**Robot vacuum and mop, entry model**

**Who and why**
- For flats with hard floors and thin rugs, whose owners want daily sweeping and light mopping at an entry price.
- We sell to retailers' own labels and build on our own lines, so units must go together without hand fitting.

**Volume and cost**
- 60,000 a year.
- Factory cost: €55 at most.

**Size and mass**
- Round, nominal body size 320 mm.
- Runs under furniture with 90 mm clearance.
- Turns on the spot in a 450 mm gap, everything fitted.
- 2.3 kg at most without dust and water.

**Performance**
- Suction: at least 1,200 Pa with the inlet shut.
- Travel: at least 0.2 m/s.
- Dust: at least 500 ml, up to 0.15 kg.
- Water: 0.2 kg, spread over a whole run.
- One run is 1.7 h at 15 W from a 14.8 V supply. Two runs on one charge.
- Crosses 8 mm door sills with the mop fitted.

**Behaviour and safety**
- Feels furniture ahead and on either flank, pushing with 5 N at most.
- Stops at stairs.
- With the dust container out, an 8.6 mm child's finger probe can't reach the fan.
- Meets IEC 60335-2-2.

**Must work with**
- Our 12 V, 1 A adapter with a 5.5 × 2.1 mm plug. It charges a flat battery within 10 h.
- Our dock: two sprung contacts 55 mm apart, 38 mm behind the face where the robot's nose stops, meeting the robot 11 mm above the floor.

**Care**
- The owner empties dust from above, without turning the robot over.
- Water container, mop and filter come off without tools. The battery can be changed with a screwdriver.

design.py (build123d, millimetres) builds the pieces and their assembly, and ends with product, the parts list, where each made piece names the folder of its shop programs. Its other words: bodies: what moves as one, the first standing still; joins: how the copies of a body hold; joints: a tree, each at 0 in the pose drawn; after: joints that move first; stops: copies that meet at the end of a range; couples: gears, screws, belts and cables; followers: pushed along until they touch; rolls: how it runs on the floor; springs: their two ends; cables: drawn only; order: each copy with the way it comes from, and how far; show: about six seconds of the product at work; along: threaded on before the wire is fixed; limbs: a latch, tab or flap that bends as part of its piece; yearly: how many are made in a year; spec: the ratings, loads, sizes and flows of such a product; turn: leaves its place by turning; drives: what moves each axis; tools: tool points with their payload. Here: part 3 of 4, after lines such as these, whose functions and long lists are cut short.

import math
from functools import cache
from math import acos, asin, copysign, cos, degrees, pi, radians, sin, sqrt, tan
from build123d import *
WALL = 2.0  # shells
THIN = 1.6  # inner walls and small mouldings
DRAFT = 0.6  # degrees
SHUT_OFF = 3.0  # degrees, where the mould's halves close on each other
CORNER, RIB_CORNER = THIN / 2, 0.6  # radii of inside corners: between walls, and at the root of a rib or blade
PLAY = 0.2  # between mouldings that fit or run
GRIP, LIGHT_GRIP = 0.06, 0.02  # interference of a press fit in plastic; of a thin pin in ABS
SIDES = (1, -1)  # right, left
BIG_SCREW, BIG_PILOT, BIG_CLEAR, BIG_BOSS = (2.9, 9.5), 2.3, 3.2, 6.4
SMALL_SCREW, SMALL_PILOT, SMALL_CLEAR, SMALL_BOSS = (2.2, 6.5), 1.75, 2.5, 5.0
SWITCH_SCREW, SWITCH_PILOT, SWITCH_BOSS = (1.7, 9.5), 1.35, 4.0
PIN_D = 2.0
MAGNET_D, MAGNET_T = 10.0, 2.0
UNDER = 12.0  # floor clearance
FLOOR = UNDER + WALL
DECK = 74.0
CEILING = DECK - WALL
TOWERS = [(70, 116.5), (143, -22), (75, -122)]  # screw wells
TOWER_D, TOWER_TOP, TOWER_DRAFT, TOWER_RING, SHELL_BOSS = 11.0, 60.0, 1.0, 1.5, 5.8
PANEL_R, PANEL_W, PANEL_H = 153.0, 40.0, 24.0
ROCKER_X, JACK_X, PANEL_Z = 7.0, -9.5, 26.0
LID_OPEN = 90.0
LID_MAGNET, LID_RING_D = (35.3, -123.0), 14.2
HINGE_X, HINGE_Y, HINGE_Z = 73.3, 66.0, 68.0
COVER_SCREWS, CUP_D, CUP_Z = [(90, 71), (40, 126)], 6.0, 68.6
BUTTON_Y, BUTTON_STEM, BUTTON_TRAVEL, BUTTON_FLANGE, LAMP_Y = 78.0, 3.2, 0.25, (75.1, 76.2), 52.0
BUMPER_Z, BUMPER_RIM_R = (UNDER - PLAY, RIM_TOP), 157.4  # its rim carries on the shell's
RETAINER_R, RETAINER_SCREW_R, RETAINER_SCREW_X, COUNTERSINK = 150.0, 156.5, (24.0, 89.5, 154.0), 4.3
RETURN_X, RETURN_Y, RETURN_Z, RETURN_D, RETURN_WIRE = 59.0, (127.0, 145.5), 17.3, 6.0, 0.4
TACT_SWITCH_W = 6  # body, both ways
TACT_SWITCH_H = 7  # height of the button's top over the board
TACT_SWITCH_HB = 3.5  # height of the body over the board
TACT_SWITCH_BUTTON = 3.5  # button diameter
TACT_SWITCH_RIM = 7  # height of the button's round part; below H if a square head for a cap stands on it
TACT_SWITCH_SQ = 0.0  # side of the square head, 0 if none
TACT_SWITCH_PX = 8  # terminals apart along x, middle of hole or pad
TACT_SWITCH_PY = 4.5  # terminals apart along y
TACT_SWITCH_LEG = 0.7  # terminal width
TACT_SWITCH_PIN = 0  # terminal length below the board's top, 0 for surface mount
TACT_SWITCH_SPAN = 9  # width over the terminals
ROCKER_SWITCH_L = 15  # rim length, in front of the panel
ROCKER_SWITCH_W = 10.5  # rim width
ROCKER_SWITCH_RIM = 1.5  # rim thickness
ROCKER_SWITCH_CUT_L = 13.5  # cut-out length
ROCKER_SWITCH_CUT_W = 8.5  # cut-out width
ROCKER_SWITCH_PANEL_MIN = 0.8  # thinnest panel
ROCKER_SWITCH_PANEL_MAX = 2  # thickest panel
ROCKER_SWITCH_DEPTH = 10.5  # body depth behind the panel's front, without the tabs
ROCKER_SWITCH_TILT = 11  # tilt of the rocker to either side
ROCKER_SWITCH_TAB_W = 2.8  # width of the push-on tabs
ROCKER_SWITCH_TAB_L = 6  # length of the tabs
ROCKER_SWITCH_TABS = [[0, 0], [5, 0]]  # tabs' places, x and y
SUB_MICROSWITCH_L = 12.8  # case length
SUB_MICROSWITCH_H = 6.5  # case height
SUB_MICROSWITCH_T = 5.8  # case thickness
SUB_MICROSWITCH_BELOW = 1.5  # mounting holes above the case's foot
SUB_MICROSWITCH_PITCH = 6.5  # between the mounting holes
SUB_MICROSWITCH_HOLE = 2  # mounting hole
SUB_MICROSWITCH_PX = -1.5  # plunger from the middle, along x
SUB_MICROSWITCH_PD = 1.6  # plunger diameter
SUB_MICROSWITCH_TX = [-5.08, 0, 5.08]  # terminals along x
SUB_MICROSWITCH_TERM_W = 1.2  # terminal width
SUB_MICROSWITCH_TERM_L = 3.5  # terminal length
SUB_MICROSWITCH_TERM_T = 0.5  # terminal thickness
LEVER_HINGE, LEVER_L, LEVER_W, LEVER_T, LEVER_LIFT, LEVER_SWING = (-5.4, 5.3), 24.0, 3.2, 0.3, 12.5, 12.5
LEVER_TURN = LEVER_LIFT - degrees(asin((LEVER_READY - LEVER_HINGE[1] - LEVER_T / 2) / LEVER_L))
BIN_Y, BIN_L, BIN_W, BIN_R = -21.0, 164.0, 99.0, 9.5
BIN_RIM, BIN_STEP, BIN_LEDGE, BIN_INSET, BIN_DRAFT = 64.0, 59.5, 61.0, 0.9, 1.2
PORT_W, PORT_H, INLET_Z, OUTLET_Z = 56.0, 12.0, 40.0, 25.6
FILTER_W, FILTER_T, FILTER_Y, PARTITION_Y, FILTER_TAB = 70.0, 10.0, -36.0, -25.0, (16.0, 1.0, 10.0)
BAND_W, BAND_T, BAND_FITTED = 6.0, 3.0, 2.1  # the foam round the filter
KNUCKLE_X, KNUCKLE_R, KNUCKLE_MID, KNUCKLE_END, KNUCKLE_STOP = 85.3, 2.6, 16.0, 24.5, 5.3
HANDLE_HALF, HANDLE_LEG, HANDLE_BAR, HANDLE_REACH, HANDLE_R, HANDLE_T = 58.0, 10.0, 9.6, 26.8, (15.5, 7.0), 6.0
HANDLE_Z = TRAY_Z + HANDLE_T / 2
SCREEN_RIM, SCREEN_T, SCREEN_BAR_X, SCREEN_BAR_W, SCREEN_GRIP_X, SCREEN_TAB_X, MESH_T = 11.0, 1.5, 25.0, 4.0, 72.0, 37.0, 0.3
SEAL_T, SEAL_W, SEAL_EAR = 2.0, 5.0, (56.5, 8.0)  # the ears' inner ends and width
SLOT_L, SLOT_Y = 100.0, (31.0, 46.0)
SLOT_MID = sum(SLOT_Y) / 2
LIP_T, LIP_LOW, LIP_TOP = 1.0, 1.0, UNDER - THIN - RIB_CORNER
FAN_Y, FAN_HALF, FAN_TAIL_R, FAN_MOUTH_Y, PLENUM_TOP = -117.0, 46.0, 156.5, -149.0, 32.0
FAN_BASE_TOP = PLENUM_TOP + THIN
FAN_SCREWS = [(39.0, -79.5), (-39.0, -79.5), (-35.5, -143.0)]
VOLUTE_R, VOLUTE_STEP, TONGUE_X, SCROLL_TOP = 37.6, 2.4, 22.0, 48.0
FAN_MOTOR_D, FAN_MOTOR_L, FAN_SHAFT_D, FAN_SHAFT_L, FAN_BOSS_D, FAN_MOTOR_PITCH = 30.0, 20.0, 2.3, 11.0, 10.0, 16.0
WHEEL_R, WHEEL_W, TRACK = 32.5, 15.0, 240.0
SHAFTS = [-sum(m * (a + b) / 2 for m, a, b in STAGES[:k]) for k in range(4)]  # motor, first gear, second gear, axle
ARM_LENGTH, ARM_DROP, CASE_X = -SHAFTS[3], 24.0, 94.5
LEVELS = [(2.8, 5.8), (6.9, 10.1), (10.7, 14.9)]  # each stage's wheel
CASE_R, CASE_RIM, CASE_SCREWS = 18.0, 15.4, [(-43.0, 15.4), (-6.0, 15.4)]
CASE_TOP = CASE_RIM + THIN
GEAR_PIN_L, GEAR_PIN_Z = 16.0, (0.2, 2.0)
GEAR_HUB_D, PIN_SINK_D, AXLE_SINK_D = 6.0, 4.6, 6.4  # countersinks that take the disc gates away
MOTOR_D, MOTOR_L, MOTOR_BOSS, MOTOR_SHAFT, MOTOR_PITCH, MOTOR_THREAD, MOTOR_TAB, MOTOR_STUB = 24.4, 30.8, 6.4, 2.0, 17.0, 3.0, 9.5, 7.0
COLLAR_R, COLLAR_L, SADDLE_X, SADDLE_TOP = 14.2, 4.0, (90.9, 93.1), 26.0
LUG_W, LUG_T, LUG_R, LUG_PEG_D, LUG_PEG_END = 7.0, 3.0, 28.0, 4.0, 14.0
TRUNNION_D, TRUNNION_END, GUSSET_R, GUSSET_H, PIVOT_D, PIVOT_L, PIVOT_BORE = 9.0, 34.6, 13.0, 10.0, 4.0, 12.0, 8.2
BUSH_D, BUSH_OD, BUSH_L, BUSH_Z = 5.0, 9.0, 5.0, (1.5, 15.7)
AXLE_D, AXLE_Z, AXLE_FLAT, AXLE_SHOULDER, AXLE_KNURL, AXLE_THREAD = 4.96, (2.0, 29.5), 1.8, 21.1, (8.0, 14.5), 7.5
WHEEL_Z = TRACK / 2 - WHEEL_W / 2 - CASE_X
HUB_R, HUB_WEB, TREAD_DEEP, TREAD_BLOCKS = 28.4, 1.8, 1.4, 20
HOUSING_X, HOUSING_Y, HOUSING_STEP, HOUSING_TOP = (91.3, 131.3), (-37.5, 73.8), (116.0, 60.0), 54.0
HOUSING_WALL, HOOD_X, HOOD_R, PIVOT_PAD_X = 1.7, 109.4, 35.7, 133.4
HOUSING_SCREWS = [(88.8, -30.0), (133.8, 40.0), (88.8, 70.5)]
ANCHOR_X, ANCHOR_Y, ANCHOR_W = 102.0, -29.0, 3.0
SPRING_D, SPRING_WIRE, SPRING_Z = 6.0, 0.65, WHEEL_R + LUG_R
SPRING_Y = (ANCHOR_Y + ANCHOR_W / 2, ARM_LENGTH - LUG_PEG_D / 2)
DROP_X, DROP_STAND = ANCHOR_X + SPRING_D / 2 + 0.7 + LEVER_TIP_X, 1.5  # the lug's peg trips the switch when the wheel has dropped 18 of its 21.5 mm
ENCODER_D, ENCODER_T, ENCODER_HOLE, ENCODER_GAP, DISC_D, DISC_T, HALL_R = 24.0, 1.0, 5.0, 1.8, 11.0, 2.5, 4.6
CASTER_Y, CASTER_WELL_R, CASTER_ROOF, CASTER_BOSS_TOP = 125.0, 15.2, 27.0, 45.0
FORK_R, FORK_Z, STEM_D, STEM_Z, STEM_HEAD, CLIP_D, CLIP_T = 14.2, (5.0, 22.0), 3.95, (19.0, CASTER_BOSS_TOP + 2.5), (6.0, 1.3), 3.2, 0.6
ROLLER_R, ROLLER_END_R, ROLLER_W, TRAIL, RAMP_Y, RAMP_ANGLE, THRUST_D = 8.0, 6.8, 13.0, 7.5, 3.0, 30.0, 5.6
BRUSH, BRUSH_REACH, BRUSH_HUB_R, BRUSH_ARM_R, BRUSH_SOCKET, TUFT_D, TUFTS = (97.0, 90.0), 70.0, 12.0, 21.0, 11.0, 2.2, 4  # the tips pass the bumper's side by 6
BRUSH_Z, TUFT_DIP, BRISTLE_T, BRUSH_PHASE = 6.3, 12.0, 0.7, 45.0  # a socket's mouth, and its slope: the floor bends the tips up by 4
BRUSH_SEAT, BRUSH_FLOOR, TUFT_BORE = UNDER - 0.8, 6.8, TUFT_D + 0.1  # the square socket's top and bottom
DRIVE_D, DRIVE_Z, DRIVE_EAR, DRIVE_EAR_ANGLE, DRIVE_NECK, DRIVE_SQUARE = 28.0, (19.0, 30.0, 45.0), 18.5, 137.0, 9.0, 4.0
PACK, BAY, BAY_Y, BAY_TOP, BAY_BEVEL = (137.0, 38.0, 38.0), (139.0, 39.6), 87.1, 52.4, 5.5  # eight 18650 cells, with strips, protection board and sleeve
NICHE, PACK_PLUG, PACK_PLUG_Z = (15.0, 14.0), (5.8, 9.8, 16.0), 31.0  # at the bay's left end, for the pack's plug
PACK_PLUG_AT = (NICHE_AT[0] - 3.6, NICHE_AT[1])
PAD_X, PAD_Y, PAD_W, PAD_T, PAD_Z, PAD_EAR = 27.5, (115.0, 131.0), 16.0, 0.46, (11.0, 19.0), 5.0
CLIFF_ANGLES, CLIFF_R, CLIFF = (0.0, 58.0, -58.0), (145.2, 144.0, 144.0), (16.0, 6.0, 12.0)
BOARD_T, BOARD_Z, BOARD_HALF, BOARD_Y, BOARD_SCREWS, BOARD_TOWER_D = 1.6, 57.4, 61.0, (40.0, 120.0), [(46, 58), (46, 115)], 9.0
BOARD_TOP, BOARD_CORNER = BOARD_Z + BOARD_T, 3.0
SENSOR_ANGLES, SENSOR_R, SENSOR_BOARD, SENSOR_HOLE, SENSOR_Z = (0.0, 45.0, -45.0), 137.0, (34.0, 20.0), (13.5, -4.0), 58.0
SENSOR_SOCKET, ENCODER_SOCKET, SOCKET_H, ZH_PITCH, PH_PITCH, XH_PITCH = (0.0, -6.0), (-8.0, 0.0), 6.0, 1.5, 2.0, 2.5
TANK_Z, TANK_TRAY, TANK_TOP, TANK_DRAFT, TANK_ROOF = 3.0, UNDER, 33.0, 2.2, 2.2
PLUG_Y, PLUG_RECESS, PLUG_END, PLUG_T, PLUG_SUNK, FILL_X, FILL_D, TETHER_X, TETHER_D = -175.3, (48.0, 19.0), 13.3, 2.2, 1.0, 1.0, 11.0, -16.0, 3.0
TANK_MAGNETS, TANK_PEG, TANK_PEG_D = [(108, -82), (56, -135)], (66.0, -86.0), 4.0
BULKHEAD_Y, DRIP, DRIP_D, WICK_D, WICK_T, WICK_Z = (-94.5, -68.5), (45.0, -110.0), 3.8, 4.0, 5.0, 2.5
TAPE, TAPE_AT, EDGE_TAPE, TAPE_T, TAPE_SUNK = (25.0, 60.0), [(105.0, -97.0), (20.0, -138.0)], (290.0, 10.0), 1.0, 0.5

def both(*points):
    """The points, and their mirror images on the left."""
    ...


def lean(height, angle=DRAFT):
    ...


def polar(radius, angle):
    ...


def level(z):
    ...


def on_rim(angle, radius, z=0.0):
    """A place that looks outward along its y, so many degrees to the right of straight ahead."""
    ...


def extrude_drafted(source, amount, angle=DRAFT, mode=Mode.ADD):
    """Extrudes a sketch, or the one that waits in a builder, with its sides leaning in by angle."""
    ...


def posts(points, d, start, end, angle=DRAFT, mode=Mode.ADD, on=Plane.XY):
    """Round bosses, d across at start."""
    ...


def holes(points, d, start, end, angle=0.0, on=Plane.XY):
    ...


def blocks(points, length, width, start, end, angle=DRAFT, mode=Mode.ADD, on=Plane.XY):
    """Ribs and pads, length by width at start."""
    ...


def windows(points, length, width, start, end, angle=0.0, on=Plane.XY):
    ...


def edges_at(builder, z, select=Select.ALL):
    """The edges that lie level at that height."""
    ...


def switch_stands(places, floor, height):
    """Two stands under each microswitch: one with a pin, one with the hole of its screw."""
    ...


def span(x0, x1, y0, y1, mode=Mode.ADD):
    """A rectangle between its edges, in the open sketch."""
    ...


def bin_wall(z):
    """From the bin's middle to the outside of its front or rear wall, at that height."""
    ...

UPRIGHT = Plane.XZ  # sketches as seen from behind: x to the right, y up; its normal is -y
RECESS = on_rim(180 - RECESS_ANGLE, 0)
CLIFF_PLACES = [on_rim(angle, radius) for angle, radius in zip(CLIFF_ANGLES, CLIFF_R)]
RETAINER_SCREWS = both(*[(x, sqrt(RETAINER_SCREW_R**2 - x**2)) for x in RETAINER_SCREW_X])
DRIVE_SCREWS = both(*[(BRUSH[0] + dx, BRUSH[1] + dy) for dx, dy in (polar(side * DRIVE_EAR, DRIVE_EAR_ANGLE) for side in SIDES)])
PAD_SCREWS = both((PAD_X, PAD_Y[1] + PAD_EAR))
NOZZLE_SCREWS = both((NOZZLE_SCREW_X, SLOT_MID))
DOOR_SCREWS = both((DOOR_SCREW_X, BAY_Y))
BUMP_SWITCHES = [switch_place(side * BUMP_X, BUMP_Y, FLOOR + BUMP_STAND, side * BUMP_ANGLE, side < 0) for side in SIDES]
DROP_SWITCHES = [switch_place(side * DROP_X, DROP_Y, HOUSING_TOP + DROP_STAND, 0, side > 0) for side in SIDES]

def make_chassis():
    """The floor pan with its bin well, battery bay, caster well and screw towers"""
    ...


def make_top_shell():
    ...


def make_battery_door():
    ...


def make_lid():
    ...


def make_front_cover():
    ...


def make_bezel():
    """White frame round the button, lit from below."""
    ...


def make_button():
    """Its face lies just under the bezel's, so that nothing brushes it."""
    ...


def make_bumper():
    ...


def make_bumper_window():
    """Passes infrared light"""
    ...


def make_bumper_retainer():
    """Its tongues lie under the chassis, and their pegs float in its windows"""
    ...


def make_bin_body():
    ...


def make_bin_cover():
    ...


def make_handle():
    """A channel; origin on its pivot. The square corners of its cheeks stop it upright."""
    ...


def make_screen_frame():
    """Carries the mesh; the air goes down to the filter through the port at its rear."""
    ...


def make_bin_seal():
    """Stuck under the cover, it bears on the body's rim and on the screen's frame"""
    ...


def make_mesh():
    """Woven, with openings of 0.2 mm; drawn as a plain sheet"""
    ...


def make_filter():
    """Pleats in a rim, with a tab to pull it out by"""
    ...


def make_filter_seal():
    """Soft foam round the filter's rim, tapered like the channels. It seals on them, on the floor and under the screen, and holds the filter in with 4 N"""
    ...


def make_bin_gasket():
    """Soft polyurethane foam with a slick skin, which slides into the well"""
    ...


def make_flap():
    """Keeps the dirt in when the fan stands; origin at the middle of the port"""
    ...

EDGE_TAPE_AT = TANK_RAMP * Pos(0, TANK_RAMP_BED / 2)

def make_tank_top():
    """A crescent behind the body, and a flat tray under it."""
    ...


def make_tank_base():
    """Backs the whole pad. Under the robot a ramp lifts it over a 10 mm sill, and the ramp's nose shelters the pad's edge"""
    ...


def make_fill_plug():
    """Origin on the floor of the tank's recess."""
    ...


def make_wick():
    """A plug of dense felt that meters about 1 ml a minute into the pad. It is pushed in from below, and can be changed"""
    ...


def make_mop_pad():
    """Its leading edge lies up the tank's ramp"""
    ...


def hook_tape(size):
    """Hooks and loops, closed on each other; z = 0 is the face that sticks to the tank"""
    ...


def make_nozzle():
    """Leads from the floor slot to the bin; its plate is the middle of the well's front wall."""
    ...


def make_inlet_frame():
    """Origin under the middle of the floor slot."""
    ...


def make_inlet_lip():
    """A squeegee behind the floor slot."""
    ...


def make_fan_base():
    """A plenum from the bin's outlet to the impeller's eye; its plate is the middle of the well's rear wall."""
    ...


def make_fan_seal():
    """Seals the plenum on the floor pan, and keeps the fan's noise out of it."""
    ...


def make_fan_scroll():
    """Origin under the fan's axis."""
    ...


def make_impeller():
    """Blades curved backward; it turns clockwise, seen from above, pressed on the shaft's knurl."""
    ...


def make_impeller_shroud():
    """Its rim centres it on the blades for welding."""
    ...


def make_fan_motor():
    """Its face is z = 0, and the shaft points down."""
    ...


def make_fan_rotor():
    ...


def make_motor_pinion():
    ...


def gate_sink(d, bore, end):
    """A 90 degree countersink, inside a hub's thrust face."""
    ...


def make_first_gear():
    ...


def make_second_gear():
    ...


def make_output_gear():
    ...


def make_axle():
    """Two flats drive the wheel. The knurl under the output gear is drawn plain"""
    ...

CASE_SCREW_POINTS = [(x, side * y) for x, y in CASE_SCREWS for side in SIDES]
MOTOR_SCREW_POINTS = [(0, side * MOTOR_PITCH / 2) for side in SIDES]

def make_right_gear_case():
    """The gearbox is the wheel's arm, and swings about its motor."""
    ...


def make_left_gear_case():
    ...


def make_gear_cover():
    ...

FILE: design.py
def make_wheel_hub():
    """A dish that opens toward the gearbox, driven by the axle's two flats; z = 0 is its inner face."""
    middle, web, seat = WHEEL_W / 2, WHEEL_W - HUB_WEB, AXLE_Z[1] - WHEEL_Z
    with BuildPart() as hub:
        for end in (0, WHEEL_W):
            posts([(0, 0)], 2 * HUB_R, middle, end, 1.0)
        posts([(0, 0)], 2 * HUB_R + 1.6, middle - 0.6, middle + 0.6, 0)  # keys the tyre
        holes([(0, 0)], 2 * (HUB_R - THIN), 0, web, 1.0)
        fillet(edges_at(hub, web), CORNER)
        posts([(0, 0)], 9, web, AXLE_SHOULDER - WHEEL_Z)
        with BuildSketch(level(web)):
            with PolarLocations(HUB_R / 2 + 1, 6):
                Rectangle(HUB_R - 4, 1.2)
        extrude_drafted(hub, -5, 1.0)
        with BuildPart(mode=Mode.SUBTRACT):  # the flats are a push fit, and have no draft
            posts([(0, 0)], BUSH_D, seat, 0, -DRAFT)
            blocks([(0, 0)], 2 * AXLE_FLAT, 2 * BUSH_D, 0, seat, 0, Mode.INTERSECT)
        holes([(0, 0)], BUSH_D + 0.6, AXLE_SHOULDER - WHEEL_Z, AXLE_SHOULDER - WHEEL_Z + 0.4, 60)
        holes([(0, 0)], 2.3, seat, WHEEL_W)
        holes([(0, 0)], 5.2, seat + WALL, WHEEL_W)
    return hub.part


def make_tyre():
    """Two staggered rows of blocks."""
    with BuildPart() as tyre:
        for row, way in enumerate(SIDES):
            with BuildSketch(level(WHEEL_W / 2)):
                with PolarLocations(WHEEL_R - 1, TREAD_BLOCKS, row * 180 / TREAD_BLOCKS):
                    Rectangle(4, 6.4)
                Circle(WHEEL_R, mode=Mode.INTERSECT)
                Circle(WHEEL_R - TREAD_DEEP)
            extrude_drafted(tyre, way * WHEEL_W / 2)
        for end in (0, WHEEL_W):
            holes([(0, 0)], 2 * HUB_R, WHEEL_W / 2, end, 1.0)
        holes([(0, 0)], 2 * HUB_R + 1.6, WHEEL_W / 2 - 0.6, WHEEL_W / 2 + 0.6)
    return tyre.part


def housing_outline(inset, inner_x):
    (_, outer), (rear, front), (step_x, step_y) = HOUSING_X, HOUSING_Y, HOUSING_STEP
    with BuildSketch(level(FLOOR)) as outline:
        span(inner_x + inset, outer - inset, rear + inset, step_y - inset)
        if inner_x < HOOD_X:
            span(inner_x + inset, step_x - inset, 0, front - inset)
        fillet(outline.vertices(), 2.8 - inset)
    return outline.sketch


def collar_notch():
    """The upper half of the arm's inner bearing; its sides and its face lean."""
    radius, face = COLLAR_R + PLAY, HOUSING_X[0] - lean(WHEEL_R + COLLAR_R - FLOOR, SHUT_OFF)
    half, rise = polar(radius, SHUT_OFF)
    foot = half + lean(WHEEL_R + rise - FLOOR, SHUT_OFF)
    with BuildPart(mode=Mode.PRIVATE) as notch:
        with BuildSketch(Plane.YZ.offset(face)):
            with BuildLine():
                bow = ThreePointArc((ARM_LENGTH - half, WHEEL_R + rise), (ARM_LENGTH, WHEEL_R + radius), (ARM_LENGTH + half, WHEEL_R + rise))
                Polyline(bow @ 1, (ARM_LENGTH + foot, FLOOR), (ARM_LENGTH - foot, FLOOR), bow @ 0)
            make_face()
        extrude(amount=CASE_X - face)
        blocks([(face + 10, ARM_LENGTH)], 20, 4 * radius, FLOOR, HOUSING_TOP, SHUT_OFF, Mode.INTERSECT)
    return notch.part


def hook_window():
    """Tapers up through the roof to the underside of the spring's hook."""
    return blocks([(ANCHOR_X, ANCHOR_Y - ANCHOR_W)], ANCHOR_W + 1.2, ANCHOR_W + 0.4, HOUSING_TOP - THIN - CORNER, SPRING_Z + 1.5, SHUT_OFF, Mode.PRIVATE)


def housing_block(inset, top):
    """A box over the arm, and a hood over the wheel."""
    with BuildPart(mode=Mode.PRIVATE) as block:
        with BuildSketch(Plane.YZ.offset(HOUSING_X[0])):
            with Locations((0, WHEEL_R)):
                Circle(HOOD_R - inset)
        extrude(amount=HOUSING_X[1] - HOUSING_X[0])
        extrude_drafted(housing_outline(inset, HOOD_X), CEILING - FLOOR, mode=Mode.INTERSECT)
        extrude_drafted(housing_outline(inset, HOUSING_X[0]), top - FLOOR)
    return block.part


@cache
def make_right_wheel_housing():
    roof = HOUSING_TOP - THIN
    lug_stop = ARM_LENGTH - (LUG_W / 2 + (HOUSING_TOP - WHEEL_R) * sin(radians(ARM_DROP))) / cos(radians(ARM_DROP))
    with BuildPart() as housing:
        add(housing_block(0, HOUSING_TOP))
        fillet(edges_at(housing, HOUSING_TOP).filter_by(Axis.Y).sort_by_distance((HOOD_X, 0, HOUSING_TOP))[0], CORNER)
        posts(HOUSING_SCREWS, BIG_BOSS, FLOOR, FLOOR + 9)
        blocks([(PIVOT_PAD_X - 1.5, ARM_LENGTH)], 3, 8, FLOOR, WHEEL_R + 4)
        with BuildPart(mode=Mode.SUBTRACT) as room:
            add(housing_block(HOUSING_WALL, roof))
            fillet(room.edges().filter_by_position(Axis.Z, roof - 0.01, CEILING), CORNER)
        holes(HOUSING_SCREWS, BIG_PILOT, FLOOR, FLOOR + 9)
        holes([(ARM_LENGTH, WHEEL_R)], PIVOT_D - GRIP, HOUSING_STEP[0], PIVOT_PAD_X, on=Plane.YZ)
        add(collar_notch(), mode=Mode.SUBTRACT)

        # The arm stops on a rib when the robot stands, and on the end of the lug's slot when it hangs
        blocks([(CASE_X + 5, 0)], 13, THIN, roof, WHEEL_R + CASE_R, 0)
        with BuildSketch(level(HOUSING_TOP)):
            span(CASE_X - 0.5, CASE_X + LUG_PEG_END + 0.6, lug_stop, ARM_LENGTH + LUG_W / 2 + 0.3)
        extrude(amount=-THIN - CORNER, mode=Mode.SUBTRACT)

        # The spring's anchor with its buttress, and the stands of the drop switch
        blocks([(ANCHOR_X, ANCHOR_Y - 0.25)], ANCHOR_W, ANCHOR_W + 0.7, HOUSING_TOP, SPRING_Z + 3)
        blocks([(ANCHOR_X, ANCHOR_Y - ANCHOR_W + 1)], ANCHOR_W - 0.6, ANCHOR_W, SPRING_Z + 1.5, SPRING_Z + 3, 0)
        add(hook_window(), mode=Mode.SUBTRACT)
        blocks([(ANCHOR_X, ANCHOR_Y + 6)], WALL, 11, HOUSING_TOP, SPRING_Z - SPRING_D / 2 - 0.3)
        switch_stands(DROP_SWITCHES[:1], HOUSING_TOP, DROP_STAND)
    return housing.part


def make_left_wheel_housing():
    with BuildPart() as housing:
        add(make_right_wheel_housing())
        mirror(about=Plane.YZ, mode=Mode.REPLACE)
    return housing.part


def coil(outer, wire, length):
    with BuildPart() as spring:
        with BuildSketch():
            Circle(outer / 2)
            Circle(outer / 2 - wire, mode=Mode.SUBTRACT)
        extrude(amount=length)
    return spring.part


def make_suspension_spring():
    return coil(SPRING_D, SPRING_WIRE, SPRING_Y[1] - SPRING_Y[0])


def make_bumper_spring():
    return coil(RETURN_D, RETURN_WIRE, RETURN_Y[1] - RETURN_Y[0])


MOTOR_TABS, MOTOR_TAB_HOLE = [(0, side * MOTOR_TAB) for side in SIDES], 1.6


def make_wheel_motor():
    with BuildPart() as motor:
        posts([(0, 0)], MOTOR_D, 0, -MOTOR_L, 0)
        fillet(motor.edges().sort_by(Axis.Z)[-1], 0.8)
        posts([(0, 0)], MOTOR_BOSS, 0, 1.5, 0)
        posts(MOTOR_TABS, 1.4, -MOTOR_L, -MOTOR_L - 2.5, 0)
        holes([(0, 0)], MOTOR_SHAFT + 0.06, -MOTOR_L, 1.5)
        holes(MOTOR_SCREW_POINTS, MOTOR_THREAD, 0, -4)
    return motor.part


def make_wheel_rotor():
    with BuildPart() as rotor:
        posts([(0, 0)], MOTOR_SHAFT, -MOTOR_L - MOTOR_STUB, LEVELS[0][1] + 0.5, 0)
    return rotor.part


def ring(outer, bore, length):
    with BuildPart() as part:
        with BuildSketch():
            Circle(outer / 2)
            if bore:
                Circle(bore / 2, mode=Mode.SUBTRACT)
        extrude(amount=length)
        chamfer(part.edges().filter_by(GeomType.CIRCLE).group_by(SortBy.RADIUS)[-1], 0.2)
    return part.part


# ================================================================ Caster, side brushes and charging pads
def caster_ramp():
    """What is cut from the fork's leading side, so that it rides up a sill."""
    with BuildSketch(Plane.YZ) as wedge:
        Polygon((RAMP_Y, FORK_Z[0]), (FORK_R + 2, FORK_Z[0]), (FORK_R + 2, FORK_Z[0] + lean(FORK_R + 2 - RAMP_Y, RAMP_ANGLE)), align=None)
    return extrude(wedge.sketch, FORK_R + 2, both=True, mode=Mode.PRIVATE)


def roller_gap(mode=Mode.PRIVATE):
    """The fork is open behind, where the roller trails out of it."""
    return blocks([(0, -FORK_R)], ROLLER_W + 2 * PLAY + 0.3, FORK_R, FORK_Z[0], 2 * ROLLER_R + 0.5, mode=mode)


def make_caster_fork():
    (low, top), roof = FORK_Z, STEM_Z[0] + STEM_HEAD[1]
    with BuildPart() as fork:
        posts([(0, 0)], 2 * FORK_R, low, top, SHUT_OFF)
        fillet(fork.edges().sort_by(Axis.Z)[-1], 2)
        posts([(0, 0)], STEM_D + 2 * WALL, top, CASTER_ROOF - 0.6)
        posts([(0, 0)], THRUST_D, top, CASTER_ROOF - 0.05, 0)  # a small thrust face swivels easily
        with BuildPart(mode=Mode.SUBTRACT) as cup:
            posts([(0, 0)], 2 * (FORK_R - 1.5), low, roof, SHUT_OFF)
            windows(both((ROLLER_W / 2 + PLAY + 1, 0)), 1.7, 2 * FORK_R, low, roof, -DRAFT)
            fillet(edges_at(cup, roof), RIB_CORNER)
        add(caster_ramp(), mode=Mode.SUBTRACT)
        roller_gap(Mode.SUBTRACT)
        holes([(0, 0)], STEM_D - GRIP, low, CASTER_ROOF)
        holes([(-TRAIL, ROLLER_R)], PIN_D - GRIP, -FORK_R, FORK_R, on=Plane.YZ)
        for side in SIDES:
            holes([(-TRAIL, ROLLER_R)], PIN_D + 0.6, side * (ROLLER_W / 2 + 3), side * FORK_R, on=Plane.YZ)
    return fork.part


def make_caster_roller():
    half = ROLLER_W / 2
    with BuildPart() as roller:
        with BuildSketch(Plane.XZ):
            with BuildLine():
                ThreePointArc((ROLLER_END_R, -half), (ROLLER_R, 0), (ROLLER_END_R, half))
                Polyline((ROLLER_END_R, half), ((PIN_D + PLAY) / 2, half), ((PIN_D + PLAY) / 2, -half), (ROLLER_END_R, -half))
            make_face()
        revolve(axis=Axis.Z)
        for side in SIDES:
            with BuildSketch(level(side * half)):
                Circle(ROLLER_END_R - 1.2)
                Circle(2.7, mode=Mode.SUBTRACT)
            extrude_drafted(roller, side * (1 - half), 1.0, Mode.SUBTRACT)
        gate_sink(PIN_SINK_D, PIN_D + PLAY, -half)
    return roller.part


CLIP_GROOVE, STEM_CHAMFER = (CASTER_BOSS_TOP + 0.15, CASTER_BOSS_TOP + 0.2 + CLIP_T), 0.3


def make_caster_stem():
    (low, top), (head_d, head_t) = STEM_Z, STEM_HEAD
    with BuildPart() as stem:
        posts([(0, 0)], head_d, low, low + head_t, 0)
        posts([(0, 0)], STEM_D, low, top, 0)
        chamfer([stem.edges().sort_by(Axis.Z)[k] for k in (0, -1)], STEM_CHAMFER)
        with BuildSketch(level(CLIP_GROOVE[0])):
            Circle(STEM_D)
            Circle(CLIP_D / 2, mode=Mode.SUBTRACT)
        extrude(amount=CLIP_GROOVE[1] - CLIP_GROOVE[0], mode=Mode.SUBTRACT)
    return stem.part


def make_clip():
    with BuildPart() as clip:
        with BuildSketch():
            Circle(3.5)
            Circle(CLIP_D / 2, mode=Mode.SUBTRACT)
            span(0, 4, -1.4, 1.4, Mode.SUBTRACT)
        extrude(amount=CLIP_T)
    return clip.part


TUFT_TURNS = [Rot(0, 0, k * 360 / TUFTS) for k in range(TUFTS)]
TUFT_MOUTH = Pos(BRUSH_ARM_R, 0, BRUSH_Z) * Rot(0, 90 + TUFT_DIP, 0)  # its z runs out of the socket


def tuft_line(radius):
    """A point on a socket's axis, in section."""
    return radius, BRUSH_Z + lean(BRUSH_ARM_R - radius, TUFT_DIP)


def make_brush_hub():
    """Its arms slope down. A square socket takes the torque; the screw only keeps it on."""
    rim, boss = BRUSH_HUB_R, DRIVE_SQUARE + 0.4
    with BuildPart() as hub:
        for turn in TUFT_TURNS:
            posts([(0, 0)], TUFT_D + WALL, boss - 1 - BRUSH_ARM_R, 1, 0, on=Plane(turn * TUFT_MOUTH))
        posts([(0, 0)], 2 * BRUSH_ARM_R, 0, BRUSH_SEAT, 0, Mode.INTERSECT)
        with BuildSketch(Plane.XZ):
            Polygon((0, 4.4), (boss - 0.2, 4.4), (boss, 9.6), (rim - 1.8, 8.4), (rim - 1.7, 5.9), (rim - 0.2, 5.9), tuft_line(rim), (rim - 0.2, 10.6), (rim - 3, BRUSH_SEAT), (0, BRUSH_SEAT), align=None)
        revolve(axis=Axis.Z)
        for turn in TUFT_TURNS:
            holes([(0, 0)], TUFT_BORE, -BRUSH_SOCKET, 1, on=Plane(turn * TUFT_MOUTH))
        windows([(0, 0)], DRIVE_SQUARE + 0.1, DRIVE_SQUARE + 0.1, BRUSH_FLOOR, BRUSH_SEAT, -DRAFT)
        holes([(0, 0)], SMALL_CLEAR, 0, BRUSH_SEAT)
        holes([(0, 0)], 5, 0, BRUSH_FLOOR - THIN)
    return hub.part


def make_tuft():
    """Straight nylon bristles, drawn as the floor bends them."""
    neck, landing = BRUSH_ARM_R + 1, BRUSH_ARM_R + (BRUSH_Z - BRISTLE_T / 2) / tan(radians(TUFT_DIP))
    middle = [tuft_line(neck), tuft_line(landing), (BRUSH_REACH, BRISTLE_T / 2)]
    with BuildPart() as tuft:
        with BuildSketch():
            with Locations((neck, 0)):
                with PolarLocations(0, 7, -12, 24, endpoint=True):
                    span(0, BRUSH_REACH - neck, -BRISTLE_T / 2, BRISTLE_T / 2)
        extrude(amount=UNDER)
        with BuildSketch(Plane.XZ):
            Polygon(*[(x, z - BRISTLE_T / 2) for x, z in middle], *[(x, z + BRISTLE_T / 2) for x, z in reversed(middle)], align=None)
        extrude(amount=BRUSH_REACH, both=True, mode=Mode.INTERSECT)
        posts([(0, 0)], TUFT_D, -BRUSH_SOCKET, 2, 0, on=Plane(TUFT_MOUTH))
    return tuft.part


def make_brush_drive():
    """A can motor on its gearbox, with two ears."""
    low, middle, top = DRIVE_Z
    with BuildPart() as drive:
        posts([(0, 0)], DRIVE_D, low, middle, 0)
        posts([(0, 0)], MOTOR_D, middle, top, 0)
        fillet(drive.edges().sort_by(Axis.Z)[-1], 1)
        with BuildSketch(level(low)):
            SlotCenterToCenter(2 * DRIVE_EAR, 6)
        extrude(amount=WALL)
        posts([(0, 0)], DRIVE_NECK, low, UNDER + 0.4, 0)
        blocks(both((8, 0)), 0.6, 2, top, top + 2.5, 0)
        holes(both((DRIVE_EAR, 0)), SMALL_CLEAR, low, middle)
        holes([(0, 0)], 6.06, UNDER, middle - 3)
    return drive.part


def make_brush_shaft():
    with BuildPart() as shaft:
        posts([(0, 0)], 6, BRUSH_SEAT, DRIVE_Z[1] - 3.1, 0)
        blocks([(0, 0)], DRIVE_SQUARE, DRIVE_SQUARE, BRUSH_FLOOR, BRUSH_SEAT, 0)
        holes([(0, 0)], SMALL_PILOT, 0, FLOOR)
    return shaft.part


PAD_BEND_R, PAD_EAR_L = 0.5, 8.5


def make_charging_pad():
    """Origin under the foot of its leg."""
    rise, length = PAD_Z[1] - PAD_Z[0], PAD_Y[1] - PAD_Y[0]
    with BuildPart() as pad:
        with BuildSketch(Plane.YZ) as section:
            Polygon((-length, 0), (0, 0), (0, rise), (PAD_EAR_L, rise), (PAD_EAR_L, rise + PAD_T), (-PAD_T, rise + PAD_T), (-PAD_T, PAD_T), (-length, PAD_T), align=None)
            for corner, radius in (((0, 0), PAD_BEND_R + PAD_T), ((-PAD_T, PAD_T), PAD_BEND_R), ((0, rise), PAD_BEND_R), ((-PAD_T, rise + PAD_T), PAD_BEND_R + PAD_T)):
                fillet(section.vertices().sort_by_distance((*corner, 0))[0], radius)
        extrude(amount=PAD_W / 2, both=True)
        holes([(0, PAD_EAR)], SMALL_CLEAR, rise, rise + PAD_T)
    return pad.part


# ================================================================ Boards, bare
def make_main_board():
    """Origin under the robot's centre."""
    with BuildPart() as board:
        with BuildSketch():
            with Locations((0, sum(BOARD_Y) / 2)):
                RectangleRounded(2 * BOARD_HALF, BOARD_Y[1] - BOARD_Y[0], BOARD_CORNER)
            with Locations(*both(*BOARD_SCREWS)):
                Circle(BIG_CLEAR / 2, mode=Mode.SUBTRACT)
        extrude(amount=BOARD_T)
    return board.part


def make_sensor_board():
    with BuildPart() as board:
        with BuildSketch():
            RectangleRounded(*SENSOR_BOARD, BOARD_CORNER)
            with Locations(*both(SENSOR_HOLE)):
                Circle(2.7 / 2, mode=Mode.SUBTRACT)
        extrude(amount=BOARD_T)
    return board.part


def make_encoder_board():
    with BuildPart() as board:
        with BuildSketch():
            Circle(ENCODER_D / 2)
            Circle(ENCODER_HOLE / 2, mode=Mode.SUBTRACT)
            with Locations(*MOTOR_TABS):
                Circle(MOTOR_TAB_HOLE / 2, mode=Mode.SUBTRACT)
        extrude(amount=ENCODER_T)
    return board.part


# ================================================================ Bought parts
def make_battery_pack():
    """Eight cells, two by two by two, with their protection board under a shrink sleeve."""
    with BuildPart() as pack:
        with BuildSketch(Plane.YZ):
            with Locations((0, PACK[2] / 2)):
                RectangleRounded(PACK[1], PACK[2], 9)
        extrude(amount=PACK[0] / 2, both=True)
        fillet(pack.faces().filter_by(Plane.YZ).edges(), 1)
    return pack.part


def make_pack_plug():
    """Plug and socket, mated; the pack comes out of its door first, and draws them out after it on the slack of the board's lead."""
    with BuildPart() as plug:
        blocks([(0, 0)], *PACK_PLUG[:2], 0, PACK_PLUG[2], 0)
        holes([(0, k * XH_PITCH) for k in (-1, 0, 1)], 1.8, 0, PACK_PLUG[2])
    return plug.part


def make_cliff_sensor():
    with BuildPart() as sensor:
        blocks([(0, 0)], CLIFF[0], CLIFF[1], 0, CLIFF[2], 0)
        holes(both((3.5, 0)), 3.2, 0, 2)  # emitter and receiver
    return sensor.part


def make_tact_switch_body():
    side, pin = TACT_SWITCH_W / 2, TACT_SWITCH_PX / 2
    leg = [(side - 0.3, 1), (side - 0.3, 1.3), (side + 0.7, 1.3), (side + 0.7, 0.3), (TACT_SWITCH_SPAN / 2, 0.3), (TACT_SWITCH_SPAN / 2, 0), (side + 0.4, 0), (side + 0.4, 1)]
    if TACT_SWITCH_PIN:  # kinked, so that it holds in the board until it is soldered
        leg = [(side - 0.3, 1), (side - 0.3, 1.3), (pin + 0.15, 1.3), (pin + 0.15, 0), (TACT_SWITCH_SPAN / 2, -1), (pin + 0.15, -2), (pin + 0.1, -TACT_SWITCH_PIN),
               (pin - 0.1, -TACT_SWITCH_PIN), (pin - 0.15, -2), (TACT_SWITCH_SPAN / 2 - 0.3, -1), (pin - 0.15, 0), (pin - 0.15, 1)]
    with BuildPart() as body:
        with Locations((0, 0, (TACT_SWITCH_HB - 0.4) / 2)):
            Box(TACT_SWITCH_W, TACT_SWITCH_W, TACT_SWITCH_HB - 0.4)
        with Locations((0, 0, TACT_SWITCH_HB - 0.2)):
            Box(TACT_SWITCH_W - 0.3, TACT_SWITCH_W - 0.3, 0.4)  # the steel cover
        with Locations(*[(s * 0.38 * TACT_SWITCH_W, t * 0.38 * TACT_SWITCH_W, TACT_SWITCH_HB + 0.1) for s in (-1, 1) for t in (-1, 1)]):
            Cylinder(0.07 * TACT_SWITCH_W, 0.2)  # the pegs that rivet it on
        with Locations((0, 0, TACT_SWITCH_HB)):
            Cylinder(TACT_SWITCH_BUTTON / 2 + 0.1, 2.6, mode=Mode.SUBTRACT)
        for y in (-TACT_SWITCH_PY / 2, TACT_SWITCH_PY / 2):
            with BuildSketch(Plane.XZ.offset(y)):
                with BuildLine():
                    Polyline(*leg, close=True)
                make_face()
                mirror(about=Plane.YZ)
            extrude(amount=TACT_SWITCH_LEG / 2, both=True)
    return body.part


def make_tact_switch_button():
    with BuildPart() as button:
        with Locations((0, 0, TACT_SWITCH_HB - 0.8)):
            Cylinder(TACT_SWITCH_BUTTON / 2, TACT_SWITCH_RIM - TACT_SWITCH_HB + 0.8, align=(Align.CENTER, Align.CENTER, Align.MIN))
        chamfer(button.faces().sort_by(Axis.Z)[-1].edges(), 0.15)
        if TACT_SWITCH_SQ:
            with Locations((0, 0, (TACT_SWITCH_RIM + TACT_SWITCH_H) / 2)):
                Box(TACT_SWITCH_SQ, TACT_SWITCH_SQ, TACT_SWITCH_H - TACT_SWITCH_RIM)  # a cap presses onto it
    return button.part


def make_rocker_switch_housing():
    with BuildPart() as housing:
        with Locations((0, 0, ROCKER_SWITCH_RIM / 2)):
            Box(ROCKER_SWITCH_L, ROCKER_SWITCH_W, ROCKER_SWITCH_RIM)
        fillet(housing.edges().filter_by(Axis.Z), 1)
        chamfer(housing.faces().sort_by(Axis.Z)[-1].edges(), 0.5)
        with Locations((0, 0, -ROCKER_SWITCH_DEPTH / 2)):
            Box(ROCKER_SWITCH_CUT_L - 0.3, ROCKER_SWITCH_CUT_W - 0.3, ROCKER_SWITCH_DEPTH)
        with BuildSketch(Plane.XZ):  # snap wedges at both ends; their slopes take every panel thickness
            end = ROCKER_SWITCH_CUT_L / 2 - 0.2
            Polygon((end, -ROCKER_SWITCH_PANEL_MIN), (end + 0.75, -ROCKER_SWITCH_PANEL_MAX - 0.4), (end, -ROCKER_SWITCH_DEPTH * 0.65), align=None)
            mirror(about=Plane.YZ)
        extrude(amount=ROCKER_SWITCH_CUT_W * 0.22, both=True)
        with Locations((0, 0, -2.5 - ROCKER_SWITCH_L / 10)):  # well for the rocker
            Box(ROCKER_SWITCH_CUT_L - 2.3, ROCKER_SWITCH_CUT_W - 1.7, ROCKER_SWITCH_L, align=(Align.CENTER, Align.CENTER, Align.MIN), mode=Mode.SUBTRACT)
        with Locations(Location((0, 0, ROCKER_SWITCH_RIM / 2), (90, 0, 0))):
            Cylinder(0.65, ROCKER_SWITCH_CUT_W - 0.8, mode=Mode.SUBTRACT)  # the rocker's pivots snap in here
        with Locations(*[(x, y, -ROCKER_SWITCH_DEPTH - ROCKER_SWITCH_TAB_L / 2) for x, y in ROCKER_SWITCH_TABS]):
            Box(0.8, ROCKER_SWITCH_TAB_W, ROCKER_SWITCH_TAB_L)
        with Locations(*[Location((x, y, -ROCKER_SWITCH_DEPTH - ROCKER_SWITCH_TAB_L * 0.6), (0, 90, 0)) for x, y in ROCKER_SWITCH_TABS]):
            Cylinder(ROCKER_SWITCH_TAB_W / 7, 2, mode=Mode.SUBTRACT)
    return housing.part


def make_rocker_switch_rocker():
    r, slope = ROCKER_SWITCH_CUT_L / 2 - 1.3, math.tan(math.radians(ROCKER_SWITCH_TILT))
    top = ROCKER_SWITCH_RIM / 2 + 0.3  # height of the V's bottom above the pivot
    with BuildPart() as level:
        with BuildSketch(Plane.XZ):
            Circle(r)
            Polygon((0, top), (r, top + r * slope), (r, -2), (-r, -2), (-r, top + r * slope), align=None, mode=Mode.INTERSECT)
        extrude(amount=ROCKER_SWITCH_CUT_W / 2 - 1, both=True)
        with Locations(Location((0, 0, 0), (90, 0, 0))):
            Cylinder(0.6, ROCKER_SWITCH_CUT_W - 0.9)
        with BuildSketch(Plane(Location((0.55 * r, 0, top + 0.55 * r * slope), (0, -ROCKER_SWITCH_TILT, 0)))):
            Rectangle(r * 0.4, 0.6)  # I: on
        extrude(amount=-0.2, mode=Mode.SUBTRACT)
        with BuildSketch(Plane(Location((-0.55 * r, 0, top + 0.55 * r * slope), (0, ROCKER_SWITCH_TILT, 0)))):
            Circle(r * 0.2)  # O: off
            Circle(r * 0.2 - 0.5, mode=Mode.SUBTRACT)
        extrude(amount=-0.2, mode=Mode.SUBTRACT)
    with BuildPart() as rocker:
        with Locations(Location((0, 0, ROCKER_SWITCH_RIM / 2), (0, -ROCKER_SWITCH_TILT, 0))):
            add(level.part)
    return rocker.part


def make_sub_microswitch_case():
    top = SUB_MICROSWITCH_H - SUB_MICROSWITCH_BELOW
    with BuildPart() as case:
        with Locations((0, top - SUB_MICROSWITCH_H / 2, SUB_MICROSWITCH_T / 2)):
            Box(SUB_MICROSWITCH_L, SUB_MICROSWITCH_H, SUB_MICROSWITCH_T)
        chamfer(case.edges().filter_by(Axis.Z), 0.4)
        with Locations((-SUB_MICROSWITCH_PITCH / 2, 0, SUB_MICROSWITCH_T / 2), (SUB_MICROSWITCH_PITCH / 2, 0, SUB_MICROSWITCH_T / 2)):
            Cylinder(SUB_MICROSWITCH_HOLE / 2, SUB_MICROSWITCH_T, mode=Mode.SUBTRACT)
        with Locations((SUB_MICROSWITCH_PX, top - 1.4, SUB_MICROSWITCH_T / 2)):
            Box(SUB_MICROSWITCH_PD + 0.9, 2.8, SUB_MICROSWITCH_PD + 0.1, mode=Mode.SUBTRACT)  # the plunger's guide
        with Locations((*LEVER_HINGE, SUB_MICROSWITCH_T / 2)):
            Cylinder(0.65, LEVER_W + 0.2, mode=Mode.SUBTRACT)  # groove for the lever's hinge
        with BuildSketch(Plane.XY.offset(SUB_MICROSWITCH_T - 1.2)):
            with Locations((0, top - SUB_MICROSWITCH_H / 2)):
                Rectangle(SUB_MICROSWITCH_L, SUB_MICROSWITCH_H)
                Rectangle(SUB_MICROSWITCH_L - 0.4, SUB_MICROSWITCH_H - 0.4, mode=Mode.SUBTRACT)
        extrude(amount=0.15, mode=Mode.SUBTRACT)  # joint of case and cover
    return case.part


def make_sub_microswitch_lever():
    under = LEVER_HINGE[1] + lean(SUB_MICROSWITCH_PX - LEVER_HINGE[0], LEVER_LIFT) - 0.1  # over the plunger
    foot = SUB_MICROSWITCH_H - SUB_MICROSWITCH_BELOW - 1
    with BuildPart() as lever:
        with Locations(Location((*LEVER_HINGE, SUB_MICROSWITCH_T / 2), (0, 0, LEVER_LIFT))):
            Cylinder(0.6, LEVER_W)  # rolled end, the hinge
            with Locations((LEVER_L / 2, 0, 0)):
                Box(LEVER_L, LEVER_T, LEVER_W)
        with Locations(Location((SUB_MICROSWITCH_PX, (under + foot) / 2, SUB_MICROSWITCH_T / 2), (90, 0, 0))):
            Cylinder(SUB_MICROSWITCH_PD / 2, under - foot)  # the plunger, which follows the lever
    return lever.part


def make_sub_microswitch_terminals():
    with BuildPart() as tabs:
        with Locations(*[(x, -SUB_MICROSWITCH_BELOW - SUB_MICROSWITCH_TERM_L / 2, SUB_MICROSWITCH_T / 2) for x in SUB_MICROSWITCH_TX]):
            Box(SUB_MICROSWITCH_TERM_T, SUB_MICROSWITCH_TERM_L, SUB_MICROSWITCH_TERM_W)
    return tabs.part


def make_charging_socket():
    with BuildPart() as socket:
        for d, start, end in ((10, 0, 2), (8, 0, -8), (6.5, -8, -13)):
            posts([(0, 0)], d, start, end, 0)
        holes([(0, 0)], 5.8, 2, -7.5)
        posts([(0, 0)], 2, -7.5, 0.5, 0)
    return socket.part


def make_socket_nut():
    with BuildPart() as nut:
        with BuildSketch():
            RegularPolygon(6.5, 6, major_radius=False, rotation=30)
            Circle(4, mode=Mode.SUBTRACT)
        extrude(amount=4)
    return nut.part

def screw(d, length, head_d, head_h, point=0.0):
    """Pan head with a cross recess; the head bears on z = 0."""
    with BuildPart() as part:
        with BuildSketch(Plane.XZ):
            tip = (0.1 * d, -length) if point else (0.38 * d, -length)
            Polygon((0, -length), tip, (d / 2, max(point, 0.12 * d) - length), (d / 2, 0), (head_d / 2, 0), (head_d / 2, 0.5 * head_h), (0.32 * head_d, head_h), (0, head_h), align=None)
        revolve(axis=Axis.Z)
        with BuildSketch(level(head_h)):
            Rectangle(0.55 * head_d, 0.12 * head_d)
            Rectangle(0.12 * head_d, 0.55 * head_d)
        extrude(amount=-0.55 * head_h, mode=Mode.SUBTRACT)
    return part.part


def make_countersunk_screw():
    """Thread-forming; the top of its head is z = 0."""
    d, length = SMALL_SCREW
    with BuildPart() as part:
        with BuildSketch(Plane.XZ):
            Polygon((0, -length), (0.35 * d, -length), (d / 2, 0.5 - length), (d / 2, (d - COUNTERSINK) / 2), (COUNTERSINK / 2, 0), (0, 0), align=None)
        revolve(axis=Axis.Z)
        with BuildSketch():
            Rectangle(2.2, 0.5)
            Rectangle(0.5, 2.2)
        extrude(amount=-0.8, mode=Mode.SUBTRACT)
    return part.part


# ================================================================ Places
def frame(origin, x, z):
    return Plane(origin, x_dir=x, z_dir=z).location


def at(place, x=0.0, y=0.0, z=0.0):
    return [round(v, 3) for v in (place * Pos(x, y, z)).position]


def bin_port(side, z, inside=False):
    """On the bin's front (1) or rear (-1) wall, looking out of it, or into it."""
    out, way = polar(1, BIN_DRAFT), -1 if inside else 1
    return frame((0, BIN_Y + side * (bin_wall(z) - THIN * inside), z), (-side * way, 0, 0), (0, way * side * out[0], -way * out[1]))


FLIP = Rot(180, 0, 0)
ARMS = [frame((side * CASE_X, ARM_LENGTH, WHEEL_R), (0, 1, 0), (side, 0, 0)) for side in SIDES]
AXLES = [arm * Pos(SHAFTS[3], 0) for arm in ARMS]
ENCODERS = [arm * Pos(0, 0, -MOTOR_L) * FLIP for arm in ARMS]
LID = Pos(0, HINGE_Y, HINGE_Z) * Rot(-LID_OPEN, 0, 0) * Pos(0, -HINGE_Y, -HINGE_Z)
BIN, FAN, CASTER = Pos(0, BIN_Y), Pos(0, FAN_Y), Pos(0, CASTER_Y)
FLAP, FILTER = bin_port(1, INLET_Z, inside=True), BIN * Pos(0, FILTER_Y, FLOOR + THIN + BAND_FITTED)
PANEL = RECESS * frame((0, PANEL_R, PANEL_Z), (-1, 0, 0), (0, 1, 0))
BRUSHES = [Pos(x, y) * Rot(0, 0, BRUSH_PHASE) for x, y in both(BRUSH)]
DRIVES = [Pos(x, y) * Rot(0, 0, side * DRIVE_EAR_ANGLE) for side, (x, y) in zip(SIDES, both(BRUSH))]
SENSORS = [on_rim(angle, SENSOR_R, SENSOR_Z - BOARD_T) for angle in SENSOR_ANGLES]
SWITCHES = BUMP_SWITCHES + DROP_SWITCHES
LEVERS = [place * Pos(*LEVER_HINGE) * Rot(0, 0, -turn) * Pos(-LEVER_HINGE[0], -LEVER_HINGE[1]) for place, turn in zip(SWITCHES, (LEVER_TURN, LEVER_TURN, 0, 0))]
SWITCH_SCREWS = [at(place * Pos(-SUB_MICROSWITCH_PITCH / 2, 0, SUB_MICROSWITCH_T / 2)) for place in SWITCHES]
ALONG_X, ALONG_Y = Rot(0, 90, 0), Rot(-90, 0, 0)
HINGE_PIN_L, KNUCKLE_PIN_L, HANDLE_PIN_L, ROLLER_PIN_L = 16.0, 16.0, 12.0, 18.0

if __name__ == "__main__":
    big, small = screw(*BIG_SCREW, 5.5, 2.4, 2.3), screw(*SMALL_SCREW, 4.2, 1.8, 1.8)
    fan_motor_screw, motor_screw, wheel_screw = screw(2.5, 5, 5, 2.1), screw(MOTOR_THREAD, 5, 5.6, 2.4), screw(2, 8, 4, 1.6)
    switch_screw, flush_screw = screw(*SWITCH_SCREW, 3.2, 1.4, 1.4), make_countersunk_screw()
    magnet, bush, disc = ring(MAGNET_D, 0, MAGNET_T), ring(BUSH_OD, BUSH_D, BUSH_L), ring(DISC_D, MOTOR_SHAFT - 0.04, DISC_T)
    gear_pin, hinge_pin, knuckle_pin, handle_pin, roller_pin = (ring(PIN_D, 0, length) for length in (GEAR_PIN_L, HINGE_PIN_L, KNUCKLE_PIN_L, HANDLE_PIN_L, ROLLER_PIN_L))
    pivot_pin, gear_cover, axle, hub, tyre = ring(PIVOT_D, 0, PIVOT_L), make_gear_cover(), make_axle(), make_wheel_hub(), make_tyre()
    pinion, first_gear, second_gear, output_gear = make_motor_pinion(), make_first_gear(), make_second_gear(), make_output_gear()
    wheel_motor, wheel_rotor, encoder_board, sensor_board = make_wheel_motor(), make_wheel_rotor(), make_encoder_board(), make_sensor_board()
    brush_drive, brush_shaft, brush_hub, tuft = make_brush_drive(), make_brush_shaft(), make_brush_hub(), make_tuft()
    switch_case, lever, terminals = make_sub_microswitch_case(), make_sub_microswitch_lever(), make_sub_microswitch_terminals()
    cliff_sensor, pad = make_cliff_sensor(), make_charging_pad()
    suspension_spring, bumper_spring, gasket, wick, tape = make_suspension_spring(), make_bumper_spring(), make_bin_gasket(), make_wick(), hook_tape(TAPE)
    assembly = Compound(children=[
        Location() * make_chassis(),  # Chassis-1
        Location() * make_top_shell(),  # Top shell-1
        *[Pos(x, y, TOWER_TOP - WALL) * FLIP * big for x, y in both(*TOWERS)],  # Shell screw
        Location() * make_front_cover(),  # Front cover-1
        *[Pos(x, y, CUP_Z - THIN) * FLIP * small for x, y in both(*COVER_SCREWS)],  # Cover screw
        LID * make_lid(),  # Lid-1
        *[Pos(side * HINGE_X - HINGE_PIN_L / 2, HINGE_Y, HINGE_Z) * ALONG_X * hinge_pin for side in SIDES],  # Hinge pin
        *[LID * Pos(x, y, DECK + 0.1) * magnet for x, y in both(LID_MAGNET)],  # Lid magnet
        *[Pos(x, y, DECK - 1 - MAGNET_T) * magnet for x, y in both(LID_MAGNET)],  # Deck magnet
        Location() * make_bezel(),  # Bezel-1
        Location() * make_button(),  # Button-1
        Location() * make_bumper(),  # Bumper-1
        Location() * make_bumper_window(),  # Bumper window-1
        Location() * make_bumper_retainer(),  # Bumper retainer-1
        *[Pos(x, y, BUMPER_Z[0] - THIN) * FLIP * flush_screw for x, y in RETAINER_SCREWS],  # Retainer screw
        *[Pos(side * RETURN_X, RETURN_Y[0], RETURN_Z) * ALONG_Y * bumper_spring for side in SIDES],  # Bumper spring
        *[place * switch_case for place in SWITCHES],  # Microswitch
        *[place * lever for place in LEVERS],  # Microswitch lever
        *[place * terminals for place in SWITCHES],  # Microswitch terminals
        *[Pos(x, y, z + SUB_MICROSWITCH_T / 2) * switch_screw for x, y, z in SWITCH_SCREWS],  # Switch screw
        BIN * make_bin_body(),  # Bin body-1
        BIN * make_bin_cover(),  # Bin cover-1
        *[BIN * Pos(KNUCKLE_X, side * (KNUCKLE_END - KNUCKLE_PIN_L / 2) - KNUCKLE_PIN_L / 2, BIN_RIM) * ALONG_Y * knuckle_pin for side in SIDES],  # Knuckle pin
        BIN * Pos(0, 0, HANDLE_Z) * make_handle(),  # Handle-1
        *[BIN * Pos(side * (HANDLE_HALF - HANDLE_LEG + HANDLE_PIN_L / 2 + 0.4) - HANDLE_PIN_L / 2, 0, HANDLE_Z) * ALONG_X * handle_pin for side in SIDES],  # Handle pin
        BIN * make_screen_frame(),  # Screen frame-1
        BIN * Pos(0, 0, BIN_RIM - SEAL_T) * make_bin_seal(),  # Bin seal-1
        BIN * Pos(0, 0, BIN_LEDGE - MESH_T) * make_mesh(),  # Mesh-1
        FILTER * make_filter(),  # HEPA filter-1
        FILTER * Pos(0, BAND_W / 2) * UPRIGHT.location * make_filter_seal(),  # Filter seal-1
        *[bin_port(side, z) * gasket for side, z in zip(SIDES, (INLET_Z, OUTLET_Z))],  # Bin gasket
        FLAP * make_flap(),  # Flap-1
        Location() * make_tank_top(),  # Tank top-1
        Location() * make_tank_base(),  # Tank base-1
        Pos(0, PLUG_Y, TANK_TOP - PLUG_SUNK) * make_fill_plug(),  # Fill plug-1
        *[Pos(x, y, WICK_Z) * wick for x, y in both(DRIP)],  # Wick
        *[Pos(x, y, TANK_TRAY - MAGNET_T) * magnet for x, y in both(*TANK_MAGNETS)],  # Tank magnet
        *[Pos(x, y, UNDER) * magnet for x, y in both(*TANK_MAGNETS)],  # Floor magnet
        *[Pos(x, y, TANK_Z + TAPE_SUNK) * tape for x, y in both(*TAPE_AT)],  # Hook tape
        EDGE_TAPE_AT * hook_tape(EDGE_TAPE),  # Edge tape-1
        Location() * make_mop_pad(),  # Mop pad-1
        Location() * make_nozzle(),  # Nozzle-1
        Pos(0, SLOT_MID) * make_inlet_frame(),  # Inlet frame-1
        Pos(0, SLOT_Y[0] - THIN, (LIP_TOP + LIP_LOW) / 2) * UPRIGHT.location * make_inlet_lip(),  # Inlet lip-1
        *[Pos(x, y, UNDER - THIN) * FLIP * big for x, y in NOZZLE_SCREWS],  # Nozzle screw
        Pos(0, 0, FLOOR) * make_fan_seal(),  # Fan seal-1
        Location() * make_fan_base(),  # Fan base-1
        FAN * make_fan_scroll(),  # Fan scroll-1
        *[Pos(x, y, FAN_BASE_TOP + THIN) * big for x, y in FAN_SCREWS],  # Fan screw
        FAN * Pos(0, 0, SCROLL_TOP) * make_fan_motor(),  # Fan motor-1
        FAN * Pos(0, 0, SCROLL_TOP) * make_fan_rotor(),  # Fan rotor-1
        *[FAN * Pos(side * FAN_MOTOR_PITCH / 2, 0, SCROLL_TOP - WALL) * FLIP * fan_motor_screw for side in SIDES],  # Fan motor screw
        FAN * make_impeller(),  # Impeller-1
        FAN * make_impeller_shroud(),  # Impeller shroud-1
        Location() * make_right_wheel_housing(),  # Right wheel housing-1
        Location() * make_left_wheel_housing(),  # Left wheel housing-1
        *[Pos(x, y, UNDER) * FLIP * big for x, y in both(*HOUSING_SCREWS)],  # Housing screw
        *[arm * Pos(0, 0, PIVOT_PAD_X - CASE_X - PIVOT_L) * pivot_pin for arm in ARMS],  # Pivot pin
        *[Pos(side * ANCHOR_X, SPRING_Y[0], SPRING_Z) * ALONG_Y * suspension_spring for side in SIDES],  # Suspension spring
        ARMS[0] * make_right_gear_case(),  # Right gear case-1
        ARMS[1] * make_left_gear_case(),  # Left gear case-1
        *[arm * gear_cover for arm in ARMS],  # Gear cover
        *[arm * Pos(x, y, CASE_TOP) * small for x, y in CASE_SCREW_POINTS for arm in ARMS],  # Case screw
        *[arm * wheel_motor for arm in ARMS],  # Wheel motor
        *[arm * wheel_rotor for arm in ARMS],  # Wheel rotor
        *[arm * Pos(x, y, WALL) * motor_screw for x, y in MOTOR_SCREW_POINTS for arm in ARMS],  # Wheel motor screw
        *[place * encoder_board for place in ENCODERS],  # Encoder board
        *[place * Pos(0, 0, ENCODER_T + ENCODER_GAP) * disc for place in ENCODERS],  # Encoder disc
        *[arm * pinion for arm in ARMS],  # Motor pinion
        *[arm * Pos(SHAFTS[1], 0) * first_gear for arm in ARMS],  # First gear
        *[arm * Pos(SHAFTS[2], 0) * second_gear for arm in ARMS],  # Second gear
        *[arm * Pos(x, 0, z) * gear_pin for x, z in zip(SHAFTS[1:], GEAR_PIN_Z) for arm in ARMS],  # Gear pin
        *[place * output_gear for place in AXLES],  # Output gear
        *[place * axle for place in AXLES],  # Axle
        *[place * Pos(0, 0, z) * bush for z in BUSH_Z for place in AXLES],  # Axle bush
        *[place * Pos(0, 0, WHEEL_Z) * hub for place in AXLES],  # Wheel hub
        *[place * Pos(0, 0, WHEEL_Z) * Rot(0, 0, 180 / TREAD_BLOCKS) * tyre for place in AXLES],  # Tyre
        *[place * Pos(0, 0, AXLE_Z[1] + WALL) * wheel_screw for place in AXLES],  # Wheel screw
        CASTER * make_caster_fork(),  # Caster fork-1
        CASTER * make_caster_stem(),  # Caster stem-1
        CASTER * Pos(0, 0, CLIP_GROOVE[0] + 0.025) * make_clip(),  # Caster clip-1
        CASTER * Pos(0, -TRAIL, ROLLER_R) * ALONG_X * make_caster_roller(),  # Caster roller-1
        CASTER * Pos(-ROLLER_PIN_L / 2, -TRAIL, ROLLER_R) * ALONG_X * roller_pin,  # Roller pin-1
        *[place * brush_drive for place in DRIVES],  # Brush drive
        *[place * brush_shaft for place in BRUSHES],  # Brush shaft
        *[Pos(x, y, DRIVE_Z[0] + WALL) * small for x, y in DRIVE_SCREWS],  # Drive screw
        *[place * brush_hub for place in BRUSHES],  # Brush hub
        *[place * turn * tuft for turn in TUFT_TURNS for place in BRUSHES],  # Tuft
        *[place * Pos(0, 0, BRUSH_FLOOR - THIN) * FLIP * small for place in BRUSHES],  # Brush screw
        Pos(0, BAY_Y, UNDER + THIN) * make_battery_pack(),  # Battery pack-1
        Pos(*PACK_PLUG_AT, PACK_PLUG_Z) * make_pack_plug(),  # Pack plug-1
        Pos(0, BAY_Y, UNDER) * make_battery_door(),  # Battery door-1
        *[Pos(x, y, UNDER) * FLIP * small for x, y in DOOR_SCREWS],  # Door screw
        *[Pos(side * PAD_X, PAD_Y[1], PAD_Z[0]) * pad for side in SIDES],  # Charging pad
        *[Pos(x, y, PAD_Z[1] + PAD_T) * small for x, y in PAD_SCREWS],  # Pad screw
        *[place * Pos(0, 0, FLOOR) * cliff_sensor for place in CLIFF_PLACES],  # Cliff sensor
        Pos(0, 0, BOARD_Z) * make_main_board(),  # Main board-1
        *[Pos(x, y, BOARD_TOP) * big for x, y in both(*BOARD_SCREWS)],  # Board screw
        Pos(0, BUTTON_Y, BOARD_TOP) * make_tact_switch_body(),  # Tact switch-1
        Pos(0, BUTTON_Y, BOARD_TOP) * make_tact_switch_button(),  # Tact plunger-1
        *[place * sensor_board for place in SENSORS],  # Sensor board
